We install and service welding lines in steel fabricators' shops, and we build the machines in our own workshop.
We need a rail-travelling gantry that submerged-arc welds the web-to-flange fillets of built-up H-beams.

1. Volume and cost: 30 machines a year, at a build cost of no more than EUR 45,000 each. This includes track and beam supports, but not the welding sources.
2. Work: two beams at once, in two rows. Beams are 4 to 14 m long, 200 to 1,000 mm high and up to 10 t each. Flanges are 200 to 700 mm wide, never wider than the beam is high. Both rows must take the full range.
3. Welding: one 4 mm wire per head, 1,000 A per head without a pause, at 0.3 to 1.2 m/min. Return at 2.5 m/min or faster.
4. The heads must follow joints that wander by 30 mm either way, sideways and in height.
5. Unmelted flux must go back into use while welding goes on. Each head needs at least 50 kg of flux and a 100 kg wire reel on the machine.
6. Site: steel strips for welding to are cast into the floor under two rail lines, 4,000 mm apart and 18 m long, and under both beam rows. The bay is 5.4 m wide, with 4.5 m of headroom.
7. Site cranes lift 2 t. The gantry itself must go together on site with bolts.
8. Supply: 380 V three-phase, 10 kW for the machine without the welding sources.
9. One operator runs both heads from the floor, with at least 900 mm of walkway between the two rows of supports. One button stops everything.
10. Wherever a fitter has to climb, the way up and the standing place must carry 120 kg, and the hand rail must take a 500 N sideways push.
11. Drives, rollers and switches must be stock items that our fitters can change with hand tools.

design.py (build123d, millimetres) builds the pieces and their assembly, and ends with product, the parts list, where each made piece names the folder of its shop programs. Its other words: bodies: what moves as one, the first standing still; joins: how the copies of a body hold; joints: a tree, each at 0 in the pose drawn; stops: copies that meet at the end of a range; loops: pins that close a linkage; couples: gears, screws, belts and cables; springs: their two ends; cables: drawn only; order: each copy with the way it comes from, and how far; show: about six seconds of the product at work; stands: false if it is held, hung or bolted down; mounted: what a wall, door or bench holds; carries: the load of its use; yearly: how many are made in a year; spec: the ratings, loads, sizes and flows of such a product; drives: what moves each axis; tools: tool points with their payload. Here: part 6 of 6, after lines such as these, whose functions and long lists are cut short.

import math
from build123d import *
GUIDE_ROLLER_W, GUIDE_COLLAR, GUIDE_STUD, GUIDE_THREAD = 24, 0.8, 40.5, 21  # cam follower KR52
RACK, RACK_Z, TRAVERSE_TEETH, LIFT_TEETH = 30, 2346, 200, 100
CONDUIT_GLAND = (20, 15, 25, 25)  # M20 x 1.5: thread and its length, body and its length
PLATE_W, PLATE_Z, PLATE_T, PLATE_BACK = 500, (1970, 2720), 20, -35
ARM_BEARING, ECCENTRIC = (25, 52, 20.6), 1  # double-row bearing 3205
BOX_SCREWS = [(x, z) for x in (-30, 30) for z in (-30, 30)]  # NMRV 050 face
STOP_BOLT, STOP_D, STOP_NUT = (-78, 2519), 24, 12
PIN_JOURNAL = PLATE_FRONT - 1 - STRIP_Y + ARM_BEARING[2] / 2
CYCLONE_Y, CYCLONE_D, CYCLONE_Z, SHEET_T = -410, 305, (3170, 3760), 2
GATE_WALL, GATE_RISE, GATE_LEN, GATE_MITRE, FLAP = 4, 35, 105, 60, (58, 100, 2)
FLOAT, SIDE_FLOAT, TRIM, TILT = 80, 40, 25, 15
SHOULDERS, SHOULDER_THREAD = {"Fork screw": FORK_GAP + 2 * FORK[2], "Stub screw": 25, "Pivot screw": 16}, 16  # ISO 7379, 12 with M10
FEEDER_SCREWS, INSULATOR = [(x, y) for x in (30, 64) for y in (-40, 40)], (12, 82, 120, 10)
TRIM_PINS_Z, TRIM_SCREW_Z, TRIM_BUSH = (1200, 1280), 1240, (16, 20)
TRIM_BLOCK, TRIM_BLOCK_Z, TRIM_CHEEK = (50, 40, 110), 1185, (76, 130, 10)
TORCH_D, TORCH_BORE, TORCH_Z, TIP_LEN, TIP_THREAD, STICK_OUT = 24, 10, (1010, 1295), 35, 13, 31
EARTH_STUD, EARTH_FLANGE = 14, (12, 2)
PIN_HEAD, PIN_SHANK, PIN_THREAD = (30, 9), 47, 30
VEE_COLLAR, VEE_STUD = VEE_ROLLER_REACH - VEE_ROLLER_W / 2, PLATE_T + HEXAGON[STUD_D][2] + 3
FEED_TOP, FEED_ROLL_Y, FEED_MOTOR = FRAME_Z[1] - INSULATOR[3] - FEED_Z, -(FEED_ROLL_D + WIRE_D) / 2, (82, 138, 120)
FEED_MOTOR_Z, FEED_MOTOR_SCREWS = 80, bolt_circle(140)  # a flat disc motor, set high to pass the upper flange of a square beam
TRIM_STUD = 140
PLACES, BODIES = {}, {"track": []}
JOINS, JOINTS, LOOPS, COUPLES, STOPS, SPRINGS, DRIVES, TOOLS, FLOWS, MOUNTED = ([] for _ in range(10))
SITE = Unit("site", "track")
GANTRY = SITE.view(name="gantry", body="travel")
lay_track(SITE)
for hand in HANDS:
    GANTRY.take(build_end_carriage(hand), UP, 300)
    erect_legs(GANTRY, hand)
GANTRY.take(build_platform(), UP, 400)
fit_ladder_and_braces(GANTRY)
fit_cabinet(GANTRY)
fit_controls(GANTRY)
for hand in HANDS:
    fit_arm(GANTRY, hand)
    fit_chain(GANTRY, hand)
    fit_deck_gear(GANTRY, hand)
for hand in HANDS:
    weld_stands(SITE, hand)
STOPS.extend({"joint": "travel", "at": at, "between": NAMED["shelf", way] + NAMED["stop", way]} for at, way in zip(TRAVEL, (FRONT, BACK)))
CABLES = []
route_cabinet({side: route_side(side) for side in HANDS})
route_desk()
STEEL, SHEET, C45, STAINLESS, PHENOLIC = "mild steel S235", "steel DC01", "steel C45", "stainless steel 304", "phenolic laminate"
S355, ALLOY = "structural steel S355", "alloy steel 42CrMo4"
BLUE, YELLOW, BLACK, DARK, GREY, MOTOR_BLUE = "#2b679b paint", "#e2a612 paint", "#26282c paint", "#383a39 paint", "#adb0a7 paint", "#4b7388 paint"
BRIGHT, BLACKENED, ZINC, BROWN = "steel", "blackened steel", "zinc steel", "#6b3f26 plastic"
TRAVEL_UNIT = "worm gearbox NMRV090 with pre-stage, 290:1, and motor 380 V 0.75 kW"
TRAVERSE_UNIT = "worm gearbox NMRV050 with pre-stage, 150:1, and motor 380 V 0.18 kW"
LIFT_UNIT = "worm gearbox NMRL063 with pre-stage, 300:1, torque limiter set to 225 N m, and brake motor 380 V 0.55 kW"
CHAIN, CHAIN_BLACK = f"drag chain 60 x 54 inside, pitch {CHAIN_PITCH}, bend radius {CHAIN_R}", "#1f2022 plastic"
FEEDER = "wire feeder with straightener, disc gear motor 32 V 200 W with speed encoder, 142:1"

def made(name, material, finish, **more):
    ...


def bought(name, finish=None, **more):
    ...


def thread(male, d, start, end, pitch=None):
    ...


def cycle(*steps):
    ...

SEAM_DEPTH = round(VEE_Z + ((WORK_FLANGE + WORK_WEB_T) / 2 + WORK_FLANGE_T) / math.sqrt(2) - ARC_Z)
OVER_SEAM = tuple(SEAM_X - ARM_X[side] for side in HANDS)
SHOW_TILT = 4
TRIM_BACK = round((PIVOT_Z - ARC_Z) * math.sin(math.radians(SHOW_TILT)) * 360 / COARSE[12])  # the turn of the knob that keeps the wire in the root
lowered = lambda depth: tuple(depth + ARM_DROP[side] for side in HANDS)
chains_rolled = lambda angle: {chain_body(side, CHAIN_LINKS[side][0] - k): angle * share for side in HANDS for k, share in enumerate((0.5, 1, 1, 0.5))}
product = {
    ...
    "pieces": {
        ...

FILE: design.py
        "Brace pad": made("Brace pad", STEEL, BLUE),
        "Crossbeam": made("Crossbeam", STEEL, BLUE),
        "Beam cap": made("Beam cap", STEEL, BLUE),
        "Deck beam": made("Deck beam", STEEL, BLUE),
        "Rear beam": made("Rear beam", STEEL, BLUE),
        "Rear cap": made("Rear cap", STEEL, BLUE),
        "Deck plate": made("Deck plate", STEEL, BLUE),
        "Stop block": made("Stop block", STEEL, BLUE),
        "Mast": made("Mast", STEEL, BLUE),
        "Upper seat": made("Upper seat", STEEL, BLACK),
        "Lower seat": made("Lower seat", STEEL, BLACK),
        "Upper track": made("Upper track", C45, BLACK),
        "Lower track": made("Lower track", C45, BLACK),
        "Traverse rack": bought(f"gear rack module 3, 30 x 30, C45, sawn to {TRAVERSE_TEETH} teeth and drilled for M8 countersunk screws", BRIGHT, material="steel"),
        "Lift rack": bought(f"gear rack module 3, 30 x 30, C45, sawn to {LIFT_TEETH} teeth and drilled for M8 countersunk screws", BRIGHT, material="steel"),
        "Name plate": made("Name plate", STAINLESS, "stainless steel"),
        "Post foot": made("Post foot", STEEL, YELLOW),
        "Railing post": made("Railing post", S355, YELLOW),
        "Rear rail": made("Rear rail", S355, YELLOW),
        "Short rail": made("Short rail", S355, YELLOW),
        "Long rail": made("Long rail", S355, YELLOW),
        "Short knee rail": made("Short knee rail", S355, YELLOW),
        "Long knee rail": made("Long knee rail", S355, YELLOW),
        "Ladder stringer": made("Ladder stringer", S355, BLACK),
        "Ladder rung": made("Ladder rung", STEEL, BLACK),
        "Lower stay": made("Lower stay", STEEL, BLACK),
        "Upper stay": made("Upper stay", STEEL, BLACK),
        "Ladder plate": made("Ladder plate", STEEL, BLACK),
        "Ladder pad": made("Ladder pad", STEEL, BLUE),
        "Reel post": made("Reel post", STEEL, BLACK),
        "Reel spindle": made("Reel spindle", C45, BLACKENED),
        "Reel guard": made("Reel guard", STEEL, BLACK),
        "Conduit lug": made("Conduit lug", STEEL, BLACK),
        "Carriage plate": made("Carriage plate", STEEL, BLACK, threads=[thread(False, STOP_D, (*STOP_BOLT, 0), (*STOP_BOLT, PLATE_T))]),
        "Pinion guard": made("Pinion guard", SHEET, BLACK),
        "Motor plate": made("Motor plate", STEEL, BLACK),
        "Traverse pinion": made("Traverse pinion", ALLOY, BRIGHT),
        "Lift pinion": made("Lift pinion", ALLOY, BRIGHT),
        "Arm roller": made("Arm roller", C45, BLACKENED),
        "Roller spacer": made("Roller spacer", C45, BLACKENED),
        "Eccentric pin": made("Eccentric pin", C45, BLACKENED, threads=[thread(True, 20, (ECCENTRIC, 0, PIN_JOURNAL + PIN_SHANK - PIN_THREAD), (ECCENTRIC, 0, PIN_JOURNAL + PIN_SHANK))]),
        "Left arm tube": made("Left arm tube", STEEL, BLUE),
        "Right arm tube": made("Right arm tube", STEEL, BLUE),
        "Arm cap": made("Arm cap", STEEL, BLUE),
        "Guide strip": made("Guide strip", S355, "#7d858b paint"),
        "Lift stop": made("Lift stop", STEEL, BLUE),
        "Outrigger": made("Outrigger", STEEL, BLUE),
        "Left cyclone shell": made("Left cyclone shell", SHEET, YELLOW),
        "Right cyclone shell": made("Right cyclone shell", SHEET, YELLOW),
        "Cyclone cone": made("Cyclone cone", SHEET, YELLOW),
        "Cyclone lid": made("Cyclone lid", SHEET, YELLOW),
        "Flux screen": made("Flux screen", STAINLESS, "stainless steel"),
        "Screen rim": made("Screen rim", STAINLESS, "stainless steel"),
        "Screen bail": made("Screen bail", STAINLESS, "stainless steel"),
        "Lid gasket": made("Lid gasket", "foam", "black rubber"),
        "Latch pad": made("Latch pad", STEEL, YELLOW),
        "Spigot pipe": made("Spigot pipe", STEEL, YELLOW),
        "Vortex pipe": made("Vortex pipe", STEEL, YELLOW),
        "Cone outlet": made("Cone outlet", STEEL, YELLOW),
        "Cyclone cheek": made("Cyclone cheek", STEEL, YELLOW),
        "Hopper strap": made("Hopper strap", STEEL, YELLOW),
        "Hopper stub": made("Hopper stub", STEEL, YELLOW),
        "Hopper back": made("Hopper back", STEEL, YELLOW),
        "Hopper wrap": made("Hopper wrap", SHEET, YELLOW),
        "Hopper side": made("Hopper side", SHEET, YELLOW),
        "Hopper top": made("Hopper top", SHEET, YELLOW),
        "Gate pipe": made("Gate pipe", STEEL, YELLOW),
        "Gate flap": made("Gate flap", STAINLESS, "stainless steel"),
        "Window frame": made("Window frame", STAINLESS, "stainless steel"),
        "Window pane": made("Window pane", "PC", "clear"),
        "Float mount": made("Float mount", STEEL, BLACK),
        "Float cheek": made("Float cheek", STEEL, BLACK),
        "Spring lug": made("Spring lug", STEEL, BLACK),
        "Guide sleeve": made("Guide sleeve", STEEL, BLACK),
        "Guide rod": made("Guide rod", "hardened shaft steel", BRIGHT),
        "Rod washer": made("Rod washer", STEEL, BLACKENED),
        "Slide plate": made("Slide plate", S355, BLACK),
        "Yoke": made("Yoke", STEEL, BLACK),
        "End angle": made("End angle", STEEL, BLACK),
        "Centring spring": made("Centring spring", "spring steel", BLACKENED),
        "Trolley plate": made("Trolley plate", STEEL, BLACK),
        "Spring tongue": made("Spring tongue", STEEL, BLACK),
        "Frame post": made("Frame post", STEEL, BLACK),
        "Frame cap": made("Frame cap", STEEL, BLACK),
        "Frame plate": made("Frame plate", STEEL, BLACK),
        "Head shelf": made("Head shelf", STEEL, BLACK),
        "Frame tie": made("Frame tie", STEEL, BLACK),
        "Tie packer": made("Tie packer", STEEL, BLACK),
        "Wheel fork": made("Wheel fork", STEEL, BLACK),
        "Wheel block": made("Wheel block", STEEL, BLACK),
        "Trim cheek": made("Trim cheek", STEEL, BLACK),
        "Drop tube": made("Drop tube", STEEL, BLACK),
        "Nozzle holder": made("Nozzle holder", STEEL, BLACK),
        "Seam wheel": made("Seam wheel", C45, BLACKENED),
        "Feeder insulator": made("Feeder insulator", PHENOLIC, BROWN),
        "Trim block": made("Trim block", PHENOLIC, BROWN, threads=[thread(False, 12, *[(s * TRIM_BLOCK[0] / 2, 0, TRIM_SCREW_Z - TRIM_BLOCK_Z) for s in (-1, 1)])]),
        "Swivel plate": made("Swivel plate", STEEL, BLACK),
        "Carrier": made("Carrier", STEEL, BLACK),
        "Torch holder": made("Torch holder", PHENOLIC, BROWN),
        "Torch clamp": made("Torch clamp", "copper", "copper"),
        "Torch tube": made("Torch tube", "copper", "copper"),
        "Pickup nozzle": made("Pickup nozzle", STAINLESS, "stainless steel"),
        "Hanger": made("Hanger", STEEL, BLACK),
        "Hanger flange": made("Hanger flange", STEEL, BLACK),
        "Boom": made("Boom", STEEL, BLACK),
        "Back plate": made("Back plate", STEEL, BLACK),
        "Panel wrap": made("Panel wrap", SHEET, GREY),
        "Panel end": made("Panel end", SHEET, GREY),
        "Panel fascia": made("Panel fascia", SHEET, "#e6e6ea paint"),
        "Controller wrap": made("Controller wrap", SHEET, GREY),
        "Controller top": made("Controller top", SHEET, GREY),
        "Controller floor": made("Controller floor", SHEET, GREY),
        "Controller fascia": made("Controller fascia", SHEET, GREY),
        "Cabinet wrap": made("Cabinet wrap", SHEET, GREY),
        "Cabinet top": made("Cabinet top", SHEET, GREY),
        "Cabinet floor": made("Cabinet floor", SHEET, GREY),
        "Cabinet sill": made("Cabinet sill", SHEET, GREY),
        "Cabinet door": made("Cabinet door", SHEET, GREY),
        "Door gasket": made("Door gasket", "foam", "black rubber"),
        "Chassis": made("Chassis", STEEL, GREY),
        "Feed board": made("Feed board", "FR4", "green plastic"),
        "Left travel gear case": bought(TRAVEL_UNIT, "aluminium", grams=15000),
        "Right travel gear case": bought(TRAVEL_UNIT, "aluminium", grams=15000),
        "Travel worm wheel": bought(TRAVEL_UNIT, BLACKENED, grams=4500),
        "Travel motor": bought(TRAVEL_UNIT, MOTOR_BLUE, grams=8500),
        "Travel rotor": bought(TRAVEL_UNIT, BRIGHT, grams=3500),
        "Left traverse gear case": bought(TRAVERSE_UNIT, "aluminium", grams=3600, threads=[thread(False, 8, (x, y, 0), (x, y, 14)) for x, y in BOX_SCREWS]),
        "Right traverse gear case": bought(TRAVERSE_UNIT, "aluminium", grams=3600, threads=[thread(False, 8, (x, y, 0), (x, y, 14)) for x, y in BOX_SCREWS]),
        "Traverse worm wheel": bought(TRAVERSE_UNIT, BLACKENED, grams=900),
        "Traverse motor": bought(TRAVERSE_UNIT, "aluminium", grams=4200),
        "Traverse rotor": bought(TRAVERSE_UNIT, BRIGHT, grams=1600),
        "Left lift gear case": bought(LIFT_UNIT, MOTOR_BLUE, grams=6500),
        "Right lift gear case": bought(LIFT_UNIT, MOTOR_BLUE, grams=6500),
        "Lift worm wheel": bought(LIFT_UNIT, BLACKENED, grams=1600),
        "Lift motor": bought(LIFT_UNIT, MOTOR_BLUE, grams=9000),
        "Lift rotor": bought(LIFT_UNIT, BRIGHT, grams=3000),
        "Feeder body": bought(FEEDER, "aluminium", grams=9000, threads=[thread(False, 8, (x, y, FEED_TOP), (x, y, FEED_TOP - 20)) for x, y in FEEDER_SCREWS] + [thread(False, 6, *[(FEED_MOTOR[0] - x, y, FEED_MOTOR_Z + z) for x in (0, 14)]) for y, z in FEED_MOTOR_SCREWS]),
        "Feeder motor": bought(FEEDER, BLACK, grams=5500),
        "Feed roll": bought(FEEDER, BRIGHT, grams=500),
        "Wheel bearing inner": bought("sealed spherical roller bearing BS2-2210-2RS, 50 x 90 x 28", BRIGHT, material="steel", grams=280),
        "Wheel bearing outer": bought("sealed spherical roller bearing BS2-2210-2RS, 50 x 90 x 28", BRIGHT, material="steel", grams=420),
        "Roller bearing inner": bought("double-row ball bearing 3205-2RS, 25 x 52 x 20.6", BRIGHT, material="steel", grams=65),
        "Roller bearing outer": bought("double-row ball bearing 3205-2RS, 25 x 52 x 20.6", BRIGHT, material="steel", grams=115),
        "Lip seal": bought("radial lip seal 50 x 68 x 8", "black rubber", material="rubber NBR", grams=25),
        "Circlip": bought("circlip DIN 472 52 x 2", BLACKENED, material="spring steel", grams=8, flexible=True),
        "Axle key": bought("parallel key DIN 6885 A 16 x 10 x 70", BRIGHT, material="steel"),
        "Drive key": bought("parallel key DIN 6885 A 10 x 8 x 90", BRIGHT, material="steel"),
        "Pinion key": bought("parallel key DIN 6885 A 8 x 7 x 50", BRIGHT, material="steel"),
        "Vee roller stud": bought("V-groove track roller 70 with eccentric stud M20 x 1.5, sealed bearing", BLACKENED, material="steel", grams=360, threads=[thread(True, 20, (0, 0, -PLATE_T), (0, 0, -VEE_STUD), 1.5)]),
        "Vee roller": bought("V-groove track roller 70 with eccentric stud M20 x 1.5, sealed bearing", BLACKENED, material="steel", grams=550),
        "Guide roller stud": bought("cam follower KR52-PP, stud M20 x 1.5, sealed needle bearing", BLACKENED, material="steel", grams=220, threads=[thread(True, 20, (0, 0, GUIDE_THREAD - GUIDE_STUD), (0, 0, -GUIDE_STUD), 1.5)]),
        "Guide roller": bought("cam follower KR52-PP, stud M20 x 1.5, sealed needle bearing", BRIGHT, material="steel", grams=290),
        "Rod bush": bought("sealed linear ball bushing KH3050-PP, 30 x 40 x 50", BRIGHT, material="steel", grams=95),
        "Wheel bush": bought("insulating flanged plain bush 12 x 16 x 11, dry running to 200 C", "#7a5a34 plastic", material="PPS-GF40"),
        "Trim bush": bought("bronze plain bush 12 x 16 x 20", "bronze", material="bronze"),
        "Gas spring case": bought("gas tension spring 10/28, 450 N, stroke 100", BLACK, material="steel", grams=480, threads=[thread(True, 10, (0, 0, 0), (0, 0, 24))]),
        "Gas spring rod": bought("gas tension spring 10/28, 450 N, stroke 100", "chrome", material="steel", grams=130, threads=[thread(True, 10, (0, 0, 0), (0, 0, -12))]),
        "Trim knob": bought("star knob 50 with stud M12 x 140", "black plastic", material="steel", grams=170, threads=[thread(True, 12, (0, 0, 0), (0, 0, -TRIM_STUD))]),
        "Trim pin": bought("ISO2338 12x120"),
        "Cheek shim": bought("steel shim 36 x 36 for M8, picked from 0.5 to 1.5 thick", ZINC, material="steel"),
        "Spring rod": bought("ROD M10x360"),
        **{name: bought(f"shoulder screw ISO 7379 12 x {length}, M10", BLACKENED, material="steel", threads=[thread(True, 10, (0, 0, -length), (0, 0, -length - SHOULDER_THREAD))])
           for name, length in SHOULDERS.items()},
        "Contact tip": bought("contact tip M12 for 4 mm wire", "copper", material="copper", threads=[thread(True, 12, (0, 0, 0), (0, 0, TIP_THREAD))]),
        "Wire liner": bought("steel wire liner 9.8 x 5.5, cut to length", BRIGHT, material="steel"),
        "Torch sleeve": bought("insulating sleeve 24 x 2, glass-braided silicone, 250 C", "#8a4a2c rubber", material="silicone"),
        "Cable lug": bought("cable lug DIN 46235 185 mm2, M12", "copper", material="copper"),
        "Flux valve": bought("flux ball valve 22 with press end and hose tail", "brass", material="brass", grams=260),
        "Lid latch": bought("toggle latch 110", YELLOW, material="steel", grams=60),
        "Sight glass": bought("level sight glass 44 x 252 in a stainless bezel", "clear", material="glass", grams=100),
        "Sight bezel": bought("level sight glass 44 x 252 in a stainless bezel", "stainless steel", material=STAINLESS),
        "Discharge sleeve": bought("silicone hose 50 x 59, 200 C", "#b9bdb8 rubber", material="silicone", grams=130),
        "Flap hinge pin leaf": bought("weld-on butt hinge 40 x 36", "stainless steel", material=STAINLESS),
        "Flap hinge leaf": bought("weld-on butt hinge 40 x 36", "stainless steel", material=STAINLESS),
        "Hose cuff": bought("silicone hose cuff DN45, 250 C", "#1d1e20 rubber", material="silicone", grams=70),
        "Hose clip": bought("worm-drive hose clip 50-70", ZINC, material="steel", grams=30),
        "Small hose cuff": bought("silicone hose cuff DN22, 200 C", "#c9cdc8 rubber", material="silicone"),
        "Small hose clip": bought("worm-drive hose clip 20-32", ZINC, material="steel"),
        "Vacuum unit": bought("flux recovery blower with filter drum, 380 V 3 kW", "#8b9278 paint", material="steel", grams=110000),
        "Lamp housing": bought("flood lamp 36 V 60 W", BLACK, grams=900),
        "Lamp glass": bought("flood lamp 36 V 60 W", "#aeb4ad plastic", grams=120),
        "Pendant": bought("pendant station, 8 buttons, 36 V", "#e8b417 plastic", grams=350),

        "Limit switch": bought("inductive limit switch 40 x 26 x 12, 36 V, two-wire, normally closed, sensing range 4", "#c9861c plastic", grams=40),
        "Chain end": bought(CHAIN, CHAIN_BLACK, material="PA6"),
        "Chain inner link": bought(CHAIN, CHAIN_BLACK, material="PA6"),
        "Chain outer link": bought(CHAIN, CHAIN_BLACK, material="PA6"),
        "Long terminals": bought("terminal strip, 33 three-tier blocks 380 V 16 A", "#d5d5d0 plastic", grams=200),
        "Short terminals": bought("terminal strip, 19 three-tier blocks 380 V 16 A", "#d5d5d0 plastic", grams=120),
        "Large grommet": bought("rubber grommet 70 x 60 for a 4 mm wall", "black rubber", material="rubber EPDM"),
        "Grommet": bought("rubber grommet 20 x 13 for a 4 mm wall", "black rubber", material="rubber EPDM"),
        "Filler plug": bought("silicone blanking plug 80 for a 2 mm wall", "black rubber", material="silicone"),
        "Tube plug": bought("rubber tube end plug 27", "black rubber", material="rubber EPDM"),
        "Deck box": bought("junction box IP65 240 x 160 x 110, with glands", "#c9cbc6 plastic", material="ABS"),
        "Deck box lid": bought("junction box IP65 240 x 160 x 110, with glands", "#c9cbc6 plastic", material="ABS"),
        "Carriage box": bought("junction box IP65 150 x 80 x 55, with glands", "#34363a plastic", material="ABS"),
        "Carriage box lid": bought("junction box IP65 150 x 80 x 55, with glands", "#34363a plastic", material="ABS"),
        "Desk box": bought("junction box IP65 240 x 90 x 55, with glands", "#34363a plastic", material="ABS"),
        "Desk box lid": bought("junction box IP65 240 x 90 x 55, with glands", "#34363a plastic", material="ABS"),
        "Green button": bought("lit push button 22 mm, green, 36 V", "#1d7a55 plastic", grams=35, threads=[thread(True, 22, (0, 0, 0), (0, 0, -14), 1)]),
        "Yellow button": bought("lit push button 22 mm, yellow, 36 V", "#d9a92a plastic", grams=35, threads=[thread(True, 22, (0, 0, 0), (0, 0, -14), 1)]),
        "Red button": bought("lit push button 22 mm, red, 36 V", "#c4303a plastic", grams=35, threads=[thread(True, 22, (0, 0, 0), (0, 0, -14), 1)]),
        "Stop button": bought("latching emergency stop button 22 mm, 2 NC", "#c4303a plastic", grams=45, threads=[thread(True, 22, (0, 0, 0), (0, 0, -14), 1)]),
        "Plug": bought("circular connector, 10 poles 15 A, keyed, with panel socket", "#3b3d40 plastic", grams=90, threads=[thread(True, 22, (0, 0, 0), (0, 0, -14), 1)]),
        "Ring nut": bought("ring nut M22 x 1", "black plastic", grams=3, threads=[thread(False, 22, (0, 0, 0), (0, 0, 5), 1)]),
        "Toggle switch": bought("toggle switch 250 V 3 A, bush M6", ZINC, grams=6, threads=[thread(True, 6, (0, 0, -SHEET_T), (0, 0, 7), 0.75)]),
        "Switch nut": bought("switch nut M6 x 0.75", ZINC, material="steel", threads=[thread(False, 6, (0, 0, 0), (0, 0, 2), 0.75)]),
        "Potentiometer": bought("potentiometer 10k 2 W, bush M10", ZINC, grams=25, threads=[thread(True, 10, (0, 0, -SHEET_T), (0, 0, 7), 0.75)]),
        "Dial": bought("dial knob 40 with mounting nut M10", "#2b2d33 plastic", grams=15, threads=[thread(False, 10, (0, 0, 0), (0, 0, 8), 0.75)]),
        "Meter": bought("digital panel meter 84 x 42, snap-in", "#2a2438 plastic", material="ABS", grams=50),
        "Gland": bought("cable gland M32 x 1.5", "black plastic", grams=35, threads=[thread(True, 32, (0, 0, 0), (0, 0, -12), 1.5)]),
        "Gland nut": bought("gland nut M32 x 1.5", "black plastic", grams=6, threads=[thread(False, 32, (0, 0, 0), (0, 0, 6), 1.5)]),
        "Conduit gland": bought("cable gland M20 x 1.5, long thread", "#6a6d70 plastic", grams=12, threads=[thread(True, CONDUIT_GLAND[0], (0, 0, 0), (0, 0, -CONDUIT_GLAND[1]), 1.5)]),
        "Conduit gland nut": bought("gland nut M20 x 1.5", "#6a6d70 plastic", grams=3, threads=[thread(False, CONDUIT_GLAND[0], (0, 0, 0), (0, 0, 6), 1.5)]),
        "Standoff": bought("STANDOFF M3x8"),
        "Door hinge pin leaf": bought("butt hinge 60 x 80", ZINC, material="steel"),
        "Door hinge leaf": bought("butt hinge 60 x 80", ZINC, material="steel"),
        "Lock body": bought("quarter-turn cabinet lock IP65, square key 8", ZINC, material="zinc", threads=[thread(True, 22, (0, 0, 0), (0, 0, 14), 1)]),
        "Lock cam": bought("quarter-turn cabinet lock IP65, square key 8", ZINC, material="steel"),
        "Filter fan": bought("filter fan IP54, 36 V 10 W, 55 m3/h, snap-in", "#c9cbc6 plastic", material="ABS V0", grams=700),
        "Outlet filter": bought("outlet filter IP54, snap-in", "#c9cbc6 plastic", material="ABS V0", grams=180),
        "Main switch": bought("main isolator switch 3 poles 380 V 40 A, shrouded terminals", "#34363a plastic", grams=220, threads=[thread(True, 22, (0, 0, -SHEET_T), (0, 0, 8), 1)]),
        "Switch handle": bought("padlockable isolator handle 66 with mounting nut M22", "#c4303a plastic", grams=70, threads=[thread(False, 22, (0, 0, 0), (0, 0, 10), 1)]),
        "Breaker": bought("circuit breaker 3 poles 380 V 32 A", "#d5d5d0 plastic", grams=800),
        "Main contactor": bought("contactor 380 V 32 A, coil 36 V", "#d5d5d0 plastic", grams=900),
        "Fuse block": bought("fuse block 4 x 10 A", "#d5d5d0 plastic", grams=300),
        "Transformer": bought("control transformer 380 V to 36 V 400 VA", "#34363a plastic", grams=5500),
        "Feed supply": bought("power supply 380 V to 32 V DC 30 A", "#d5d5d0 plastic", grams=2500),
        "Reversing starter": bought("reversing starter with motor circuit breaker 380 V 9 A, wide-range coil 24 to 60 V", "#d5d5d0 plastic", grams=900),
        "Inverter": bought("inverter 380 V 2.2 kW", "#34363a plastic", grams=1800),
        "Blower starter": bought("starter with motor circuit breaker and cyclic timer 380 V 12 A, coil 36 V", "#d5d5d0 plastic", grams=500),
        "Terminal strip": bought("terminal strip, 54 three-tier blocks 380 V 32 A, with earth bar", "#d5d5d0 plastic", grams=900),
        "Bolt M10x20": bought("ISO4017 M10x20"),
        "Bolt M10x25": bought("ISO4017 M10x25"),
        "Bolt M10x50": bought("ISO4017 M10x50"),
        "Bolt M12x20": bought("ISO4017 M12x20"),
        "Bolt M12x30": bought("ISO4017 M12x30"),
        "Bolt M16x30": bought("ISO4017 M16x30"),
        "Bolt M8x16": bought("ISO4017 M8x16"),
        "Bolt M8x20": bought("ISO4017 M8x20"),
        "Cap screw M10x25": bought("ISO4762 M10x25"),
        "Cap screw M10x35": bought("ISO4762 M10x35"),
        "Cap screw M16x60": bought("ISO4762 M16x60"),
        "Cap screw M6x10": bought("ISO4762 M6x10"),
        "Cap screw M6x16": bought("ISO4762 M6x16"),
        "Cap screw M8x16": bought("ISO4762 M8x16"),
        "Cap screw M8x20": bought("ISO4762 M8x20"),
        "Cap screw M8x25": bought("ISO4762 M8x25"),
        "Cap screw M8x40": bought("ISO4762 M8x40"),
        "Flat screw M8x20": bought("ISO10642 M8x20"),
        "Flat screw M8x30": bought("ISO10642 M8x30"),
        "Flat screw M8x40": bought("ISO10642 M8x40"),
        "Flat screw M8x50": bought("ISO10642 M8x50"),
        "Low screw M8x16": bought("low-head socket screw DIN 7984 M8 x 16", BLACKENED, material="steel", threads=[thread(True, 8, (0, 0, 0), (0, 0, -16))]),
        "Lock nut M10": bought("ISO7040 M10"),
        "Lock nut M12": bought("ISO7040 M12"),
        "Lock nut M20": bought("ISO7040 M20"),
        "Lock nut M8": bought("ISO7040 M8"),
        "Lock washer M10": bought("spring lock washer DIN 127 B 10", ZINC, material="spring steel"),
        "Lock washer M8": bought("spring lock washer DIN 127 B 8", ZINC, material="spring steel"),
        "Nut M6": bought("ISO4032 M6"),
        "Pan screw M3x6": bought("ISO7045 M3x6"),
        "Pan screw M4x10": bought("ISO7045 M4x10"),
        "Pan screw M4x6": bought("ISO7045 M4x6"),
        "Pan screw M4x8": bought("ISO7045 M4x8"),
        "Earth screw": bought("ISO4762 M6x10", "brass"),
        "Earth stud": bought("earthing weld stud M6 x 12 with flange", "copper", material="steel", threads=[thread(True, 6, (0, 0, EARTH_FLANGE[1]), (0, 0, EARTH_STUD))]),
        "Stop bolt": bought("ISO4017 M24x160"),
        "Stop nut": bought("ISO4035 M24"),
        "Stud nut": bought("ISO4032 M20x1.5", BLACKENED),
        "Clinch nut": bought("CLINCH M4"),
        "Washer M8": bought("ISO7089 M8"),
        "Washer M12": bought("ISO7089 M12"),
        "Insulating bush": bought("insulating shoulder bush 8.4 x 11.4 x 10", "#e8e4d4 plastic", material="PA6"),
    },
    "bodies": BODIES,
    "joins": JOINS,
    "joints": JOINTS,
    "stops": STOPS,
    "loops": LOOPS,
    "couples": COUPLES,
    "springs": SPRINGS,
    # Travel, traverse and lift are rated at what their gearboxes bear. The inverter limits the travel's torque; the lift's peak is
    # where its torque limiter slips, three times the loaded arm's weight and well under the 13 kN that would raise the gantry.
    "drives": DRIVES,
    "tools": TOOLS,
    # Supply rails
    #   380 V 3~ 25 A: hall festoon, down the mast, 5 x 6 mm2, to the lockable main switch, the 32 A breaker and the main contactor.
    #   36 V AC 11 A: control transformer ahead of the main contactor, fused; coils, buttons, limit switches, lamps and the cabinet's fan.
    #   32 V DC 30 A: feed supply behind the main contactor; each controller's lead leaves by a 10 A way of the fuse block,
    #     and each feed board has a slow 10 A fuse of its own.
    #   Welding, 2 x 1000 A without a pause: from two sources on the floor; 2 x 185 mm2 of 105 C rubber cable to each torch clamp, each
    #     on a lug of its own. A lead loses 34 W/m at 500 A and runs 40 K warm in the open, 55 K in the chain and the arm.
    #   Work return: the bare faces of the slopes, the 1200 mm2 bar that is welded to every stand of the row, two lugs, 2 x 185 mm2.
    #     Torch, feeder and wire are live. They and the seam wheels are insulated from the head; the user's reels have insulating hubs.
    # Consumers, their drivers and their cables; a trunk of 18 x 1.5 + 12 x 0.5 mm2 runs from the cabinet to each deck box
    #   Travel motors, 2 A each: one 2.2 kW inverter; deck box, then 4 x 1.5 mm2 down the rear leg.
    #   Lift motors with brakes, 1.6 A, and traverse motors, 0.7 A: a reversing starter each, whose contacts also free the
    #     brake; deck box, 14-core cable in the drag chain, carriage box, 4 x 1.5 mm2 to each motor.
    #   Feed motors, 7 A, held to 12 A, and their encoders: full bridge of each feed board; plug, desk box, cabinet,
    #     deck box, 2 x 1.5 + 3 x 0.5 mm2 in the drag chain and down the arm. Two switches inch the wire with the source off.
    #   Arc and travel: a relay on each feed board starts the inverter, and the inverter's "running" contact lies in the coil circuit of the
    #     relay that starts the source, so a trip or a travel limit puts the arcs out. One panel button starts both boards.
    #   Blowers, 6.5 A: a starter with a cyclic timer each; deck box, 4 x 1.5 mm2.   Lamps, 1.7 A: fuse block; deck box, 2 x 1 mm2.
    #   Limit switches: in the coil circuit of the starter, or on the inverter's inputs; 2 x 0.5 mm2 to the nearest box.
    #     Each height float's switch is in series with its lift's lower one; the starters' wide-range coils pull in on what the two leave.
    #   Desk: 2 x 25 x 0.5 mm2 from the panel's 46 wires to the desk box of 99 ways; from there to the cabinet 50 x 0.5 mm2 for panel
    #     and pendant, and 8 x 1.5 + 30 x 0.25 mm2 for the two feed boards.
    #   Stop button: both contacts lie in the main contactor's coil circuit, so it cuts all drives, the feeders and both arcs.
    "cables": CABLES,
    "order": SITE.steps,
    "show": list(cycle(
        (1.2, {"traverse": OVER_SEAM, "lift": lowered(-260), **chains_rolled(25)}),
        (0.8, {"lift": lowered(SEAM_DEPTH), "trim knob": (TRIM_BACK, TRIM_BACK), "torch tilt": (SHOW_TILT, -SHOW_TILT)}),
        (0.4, {"lift": lowered(SEAM_DEPTH - FLOAT / 2), "height float": (FLOAT / 2, FLOAT / 2), "flux gate": (90 - GATE_MITRE,) * 2}),
        (3, {"right drive wheel": 1440, "wire feed": (-1440, -1440), "side float": (15, -15)}),
        (0.8, {"lift": lowered(-260), "height float": (0, 0), "side float": (0, 0), "trim knob": (0, 0), "torch tilt": (0, 0), "flux gate": (0, 0)}),
        (1.4, {"right drive wheel": 0}),
        (0.8, {"traverse": (0, 0), "lift": (0, 0), **chains_rolled(0)}))),
    "carries": [{"on": ["Long slope-1", "Short slope-1"], "newtons": 8000}, {"on": ["Reel spindle-1"], "newtons": 1000},
                {"on": ["Deck plate-1"], "newtons": 1200}, {"on": ["Ladder rung-3"], "newtons": 1200}],
    "stands": False,
    "mounted": MOUNTED,
    "spec": {"grams": 6700000, "volts": 380, "watts": 10000, "flows": FLOWS},
}
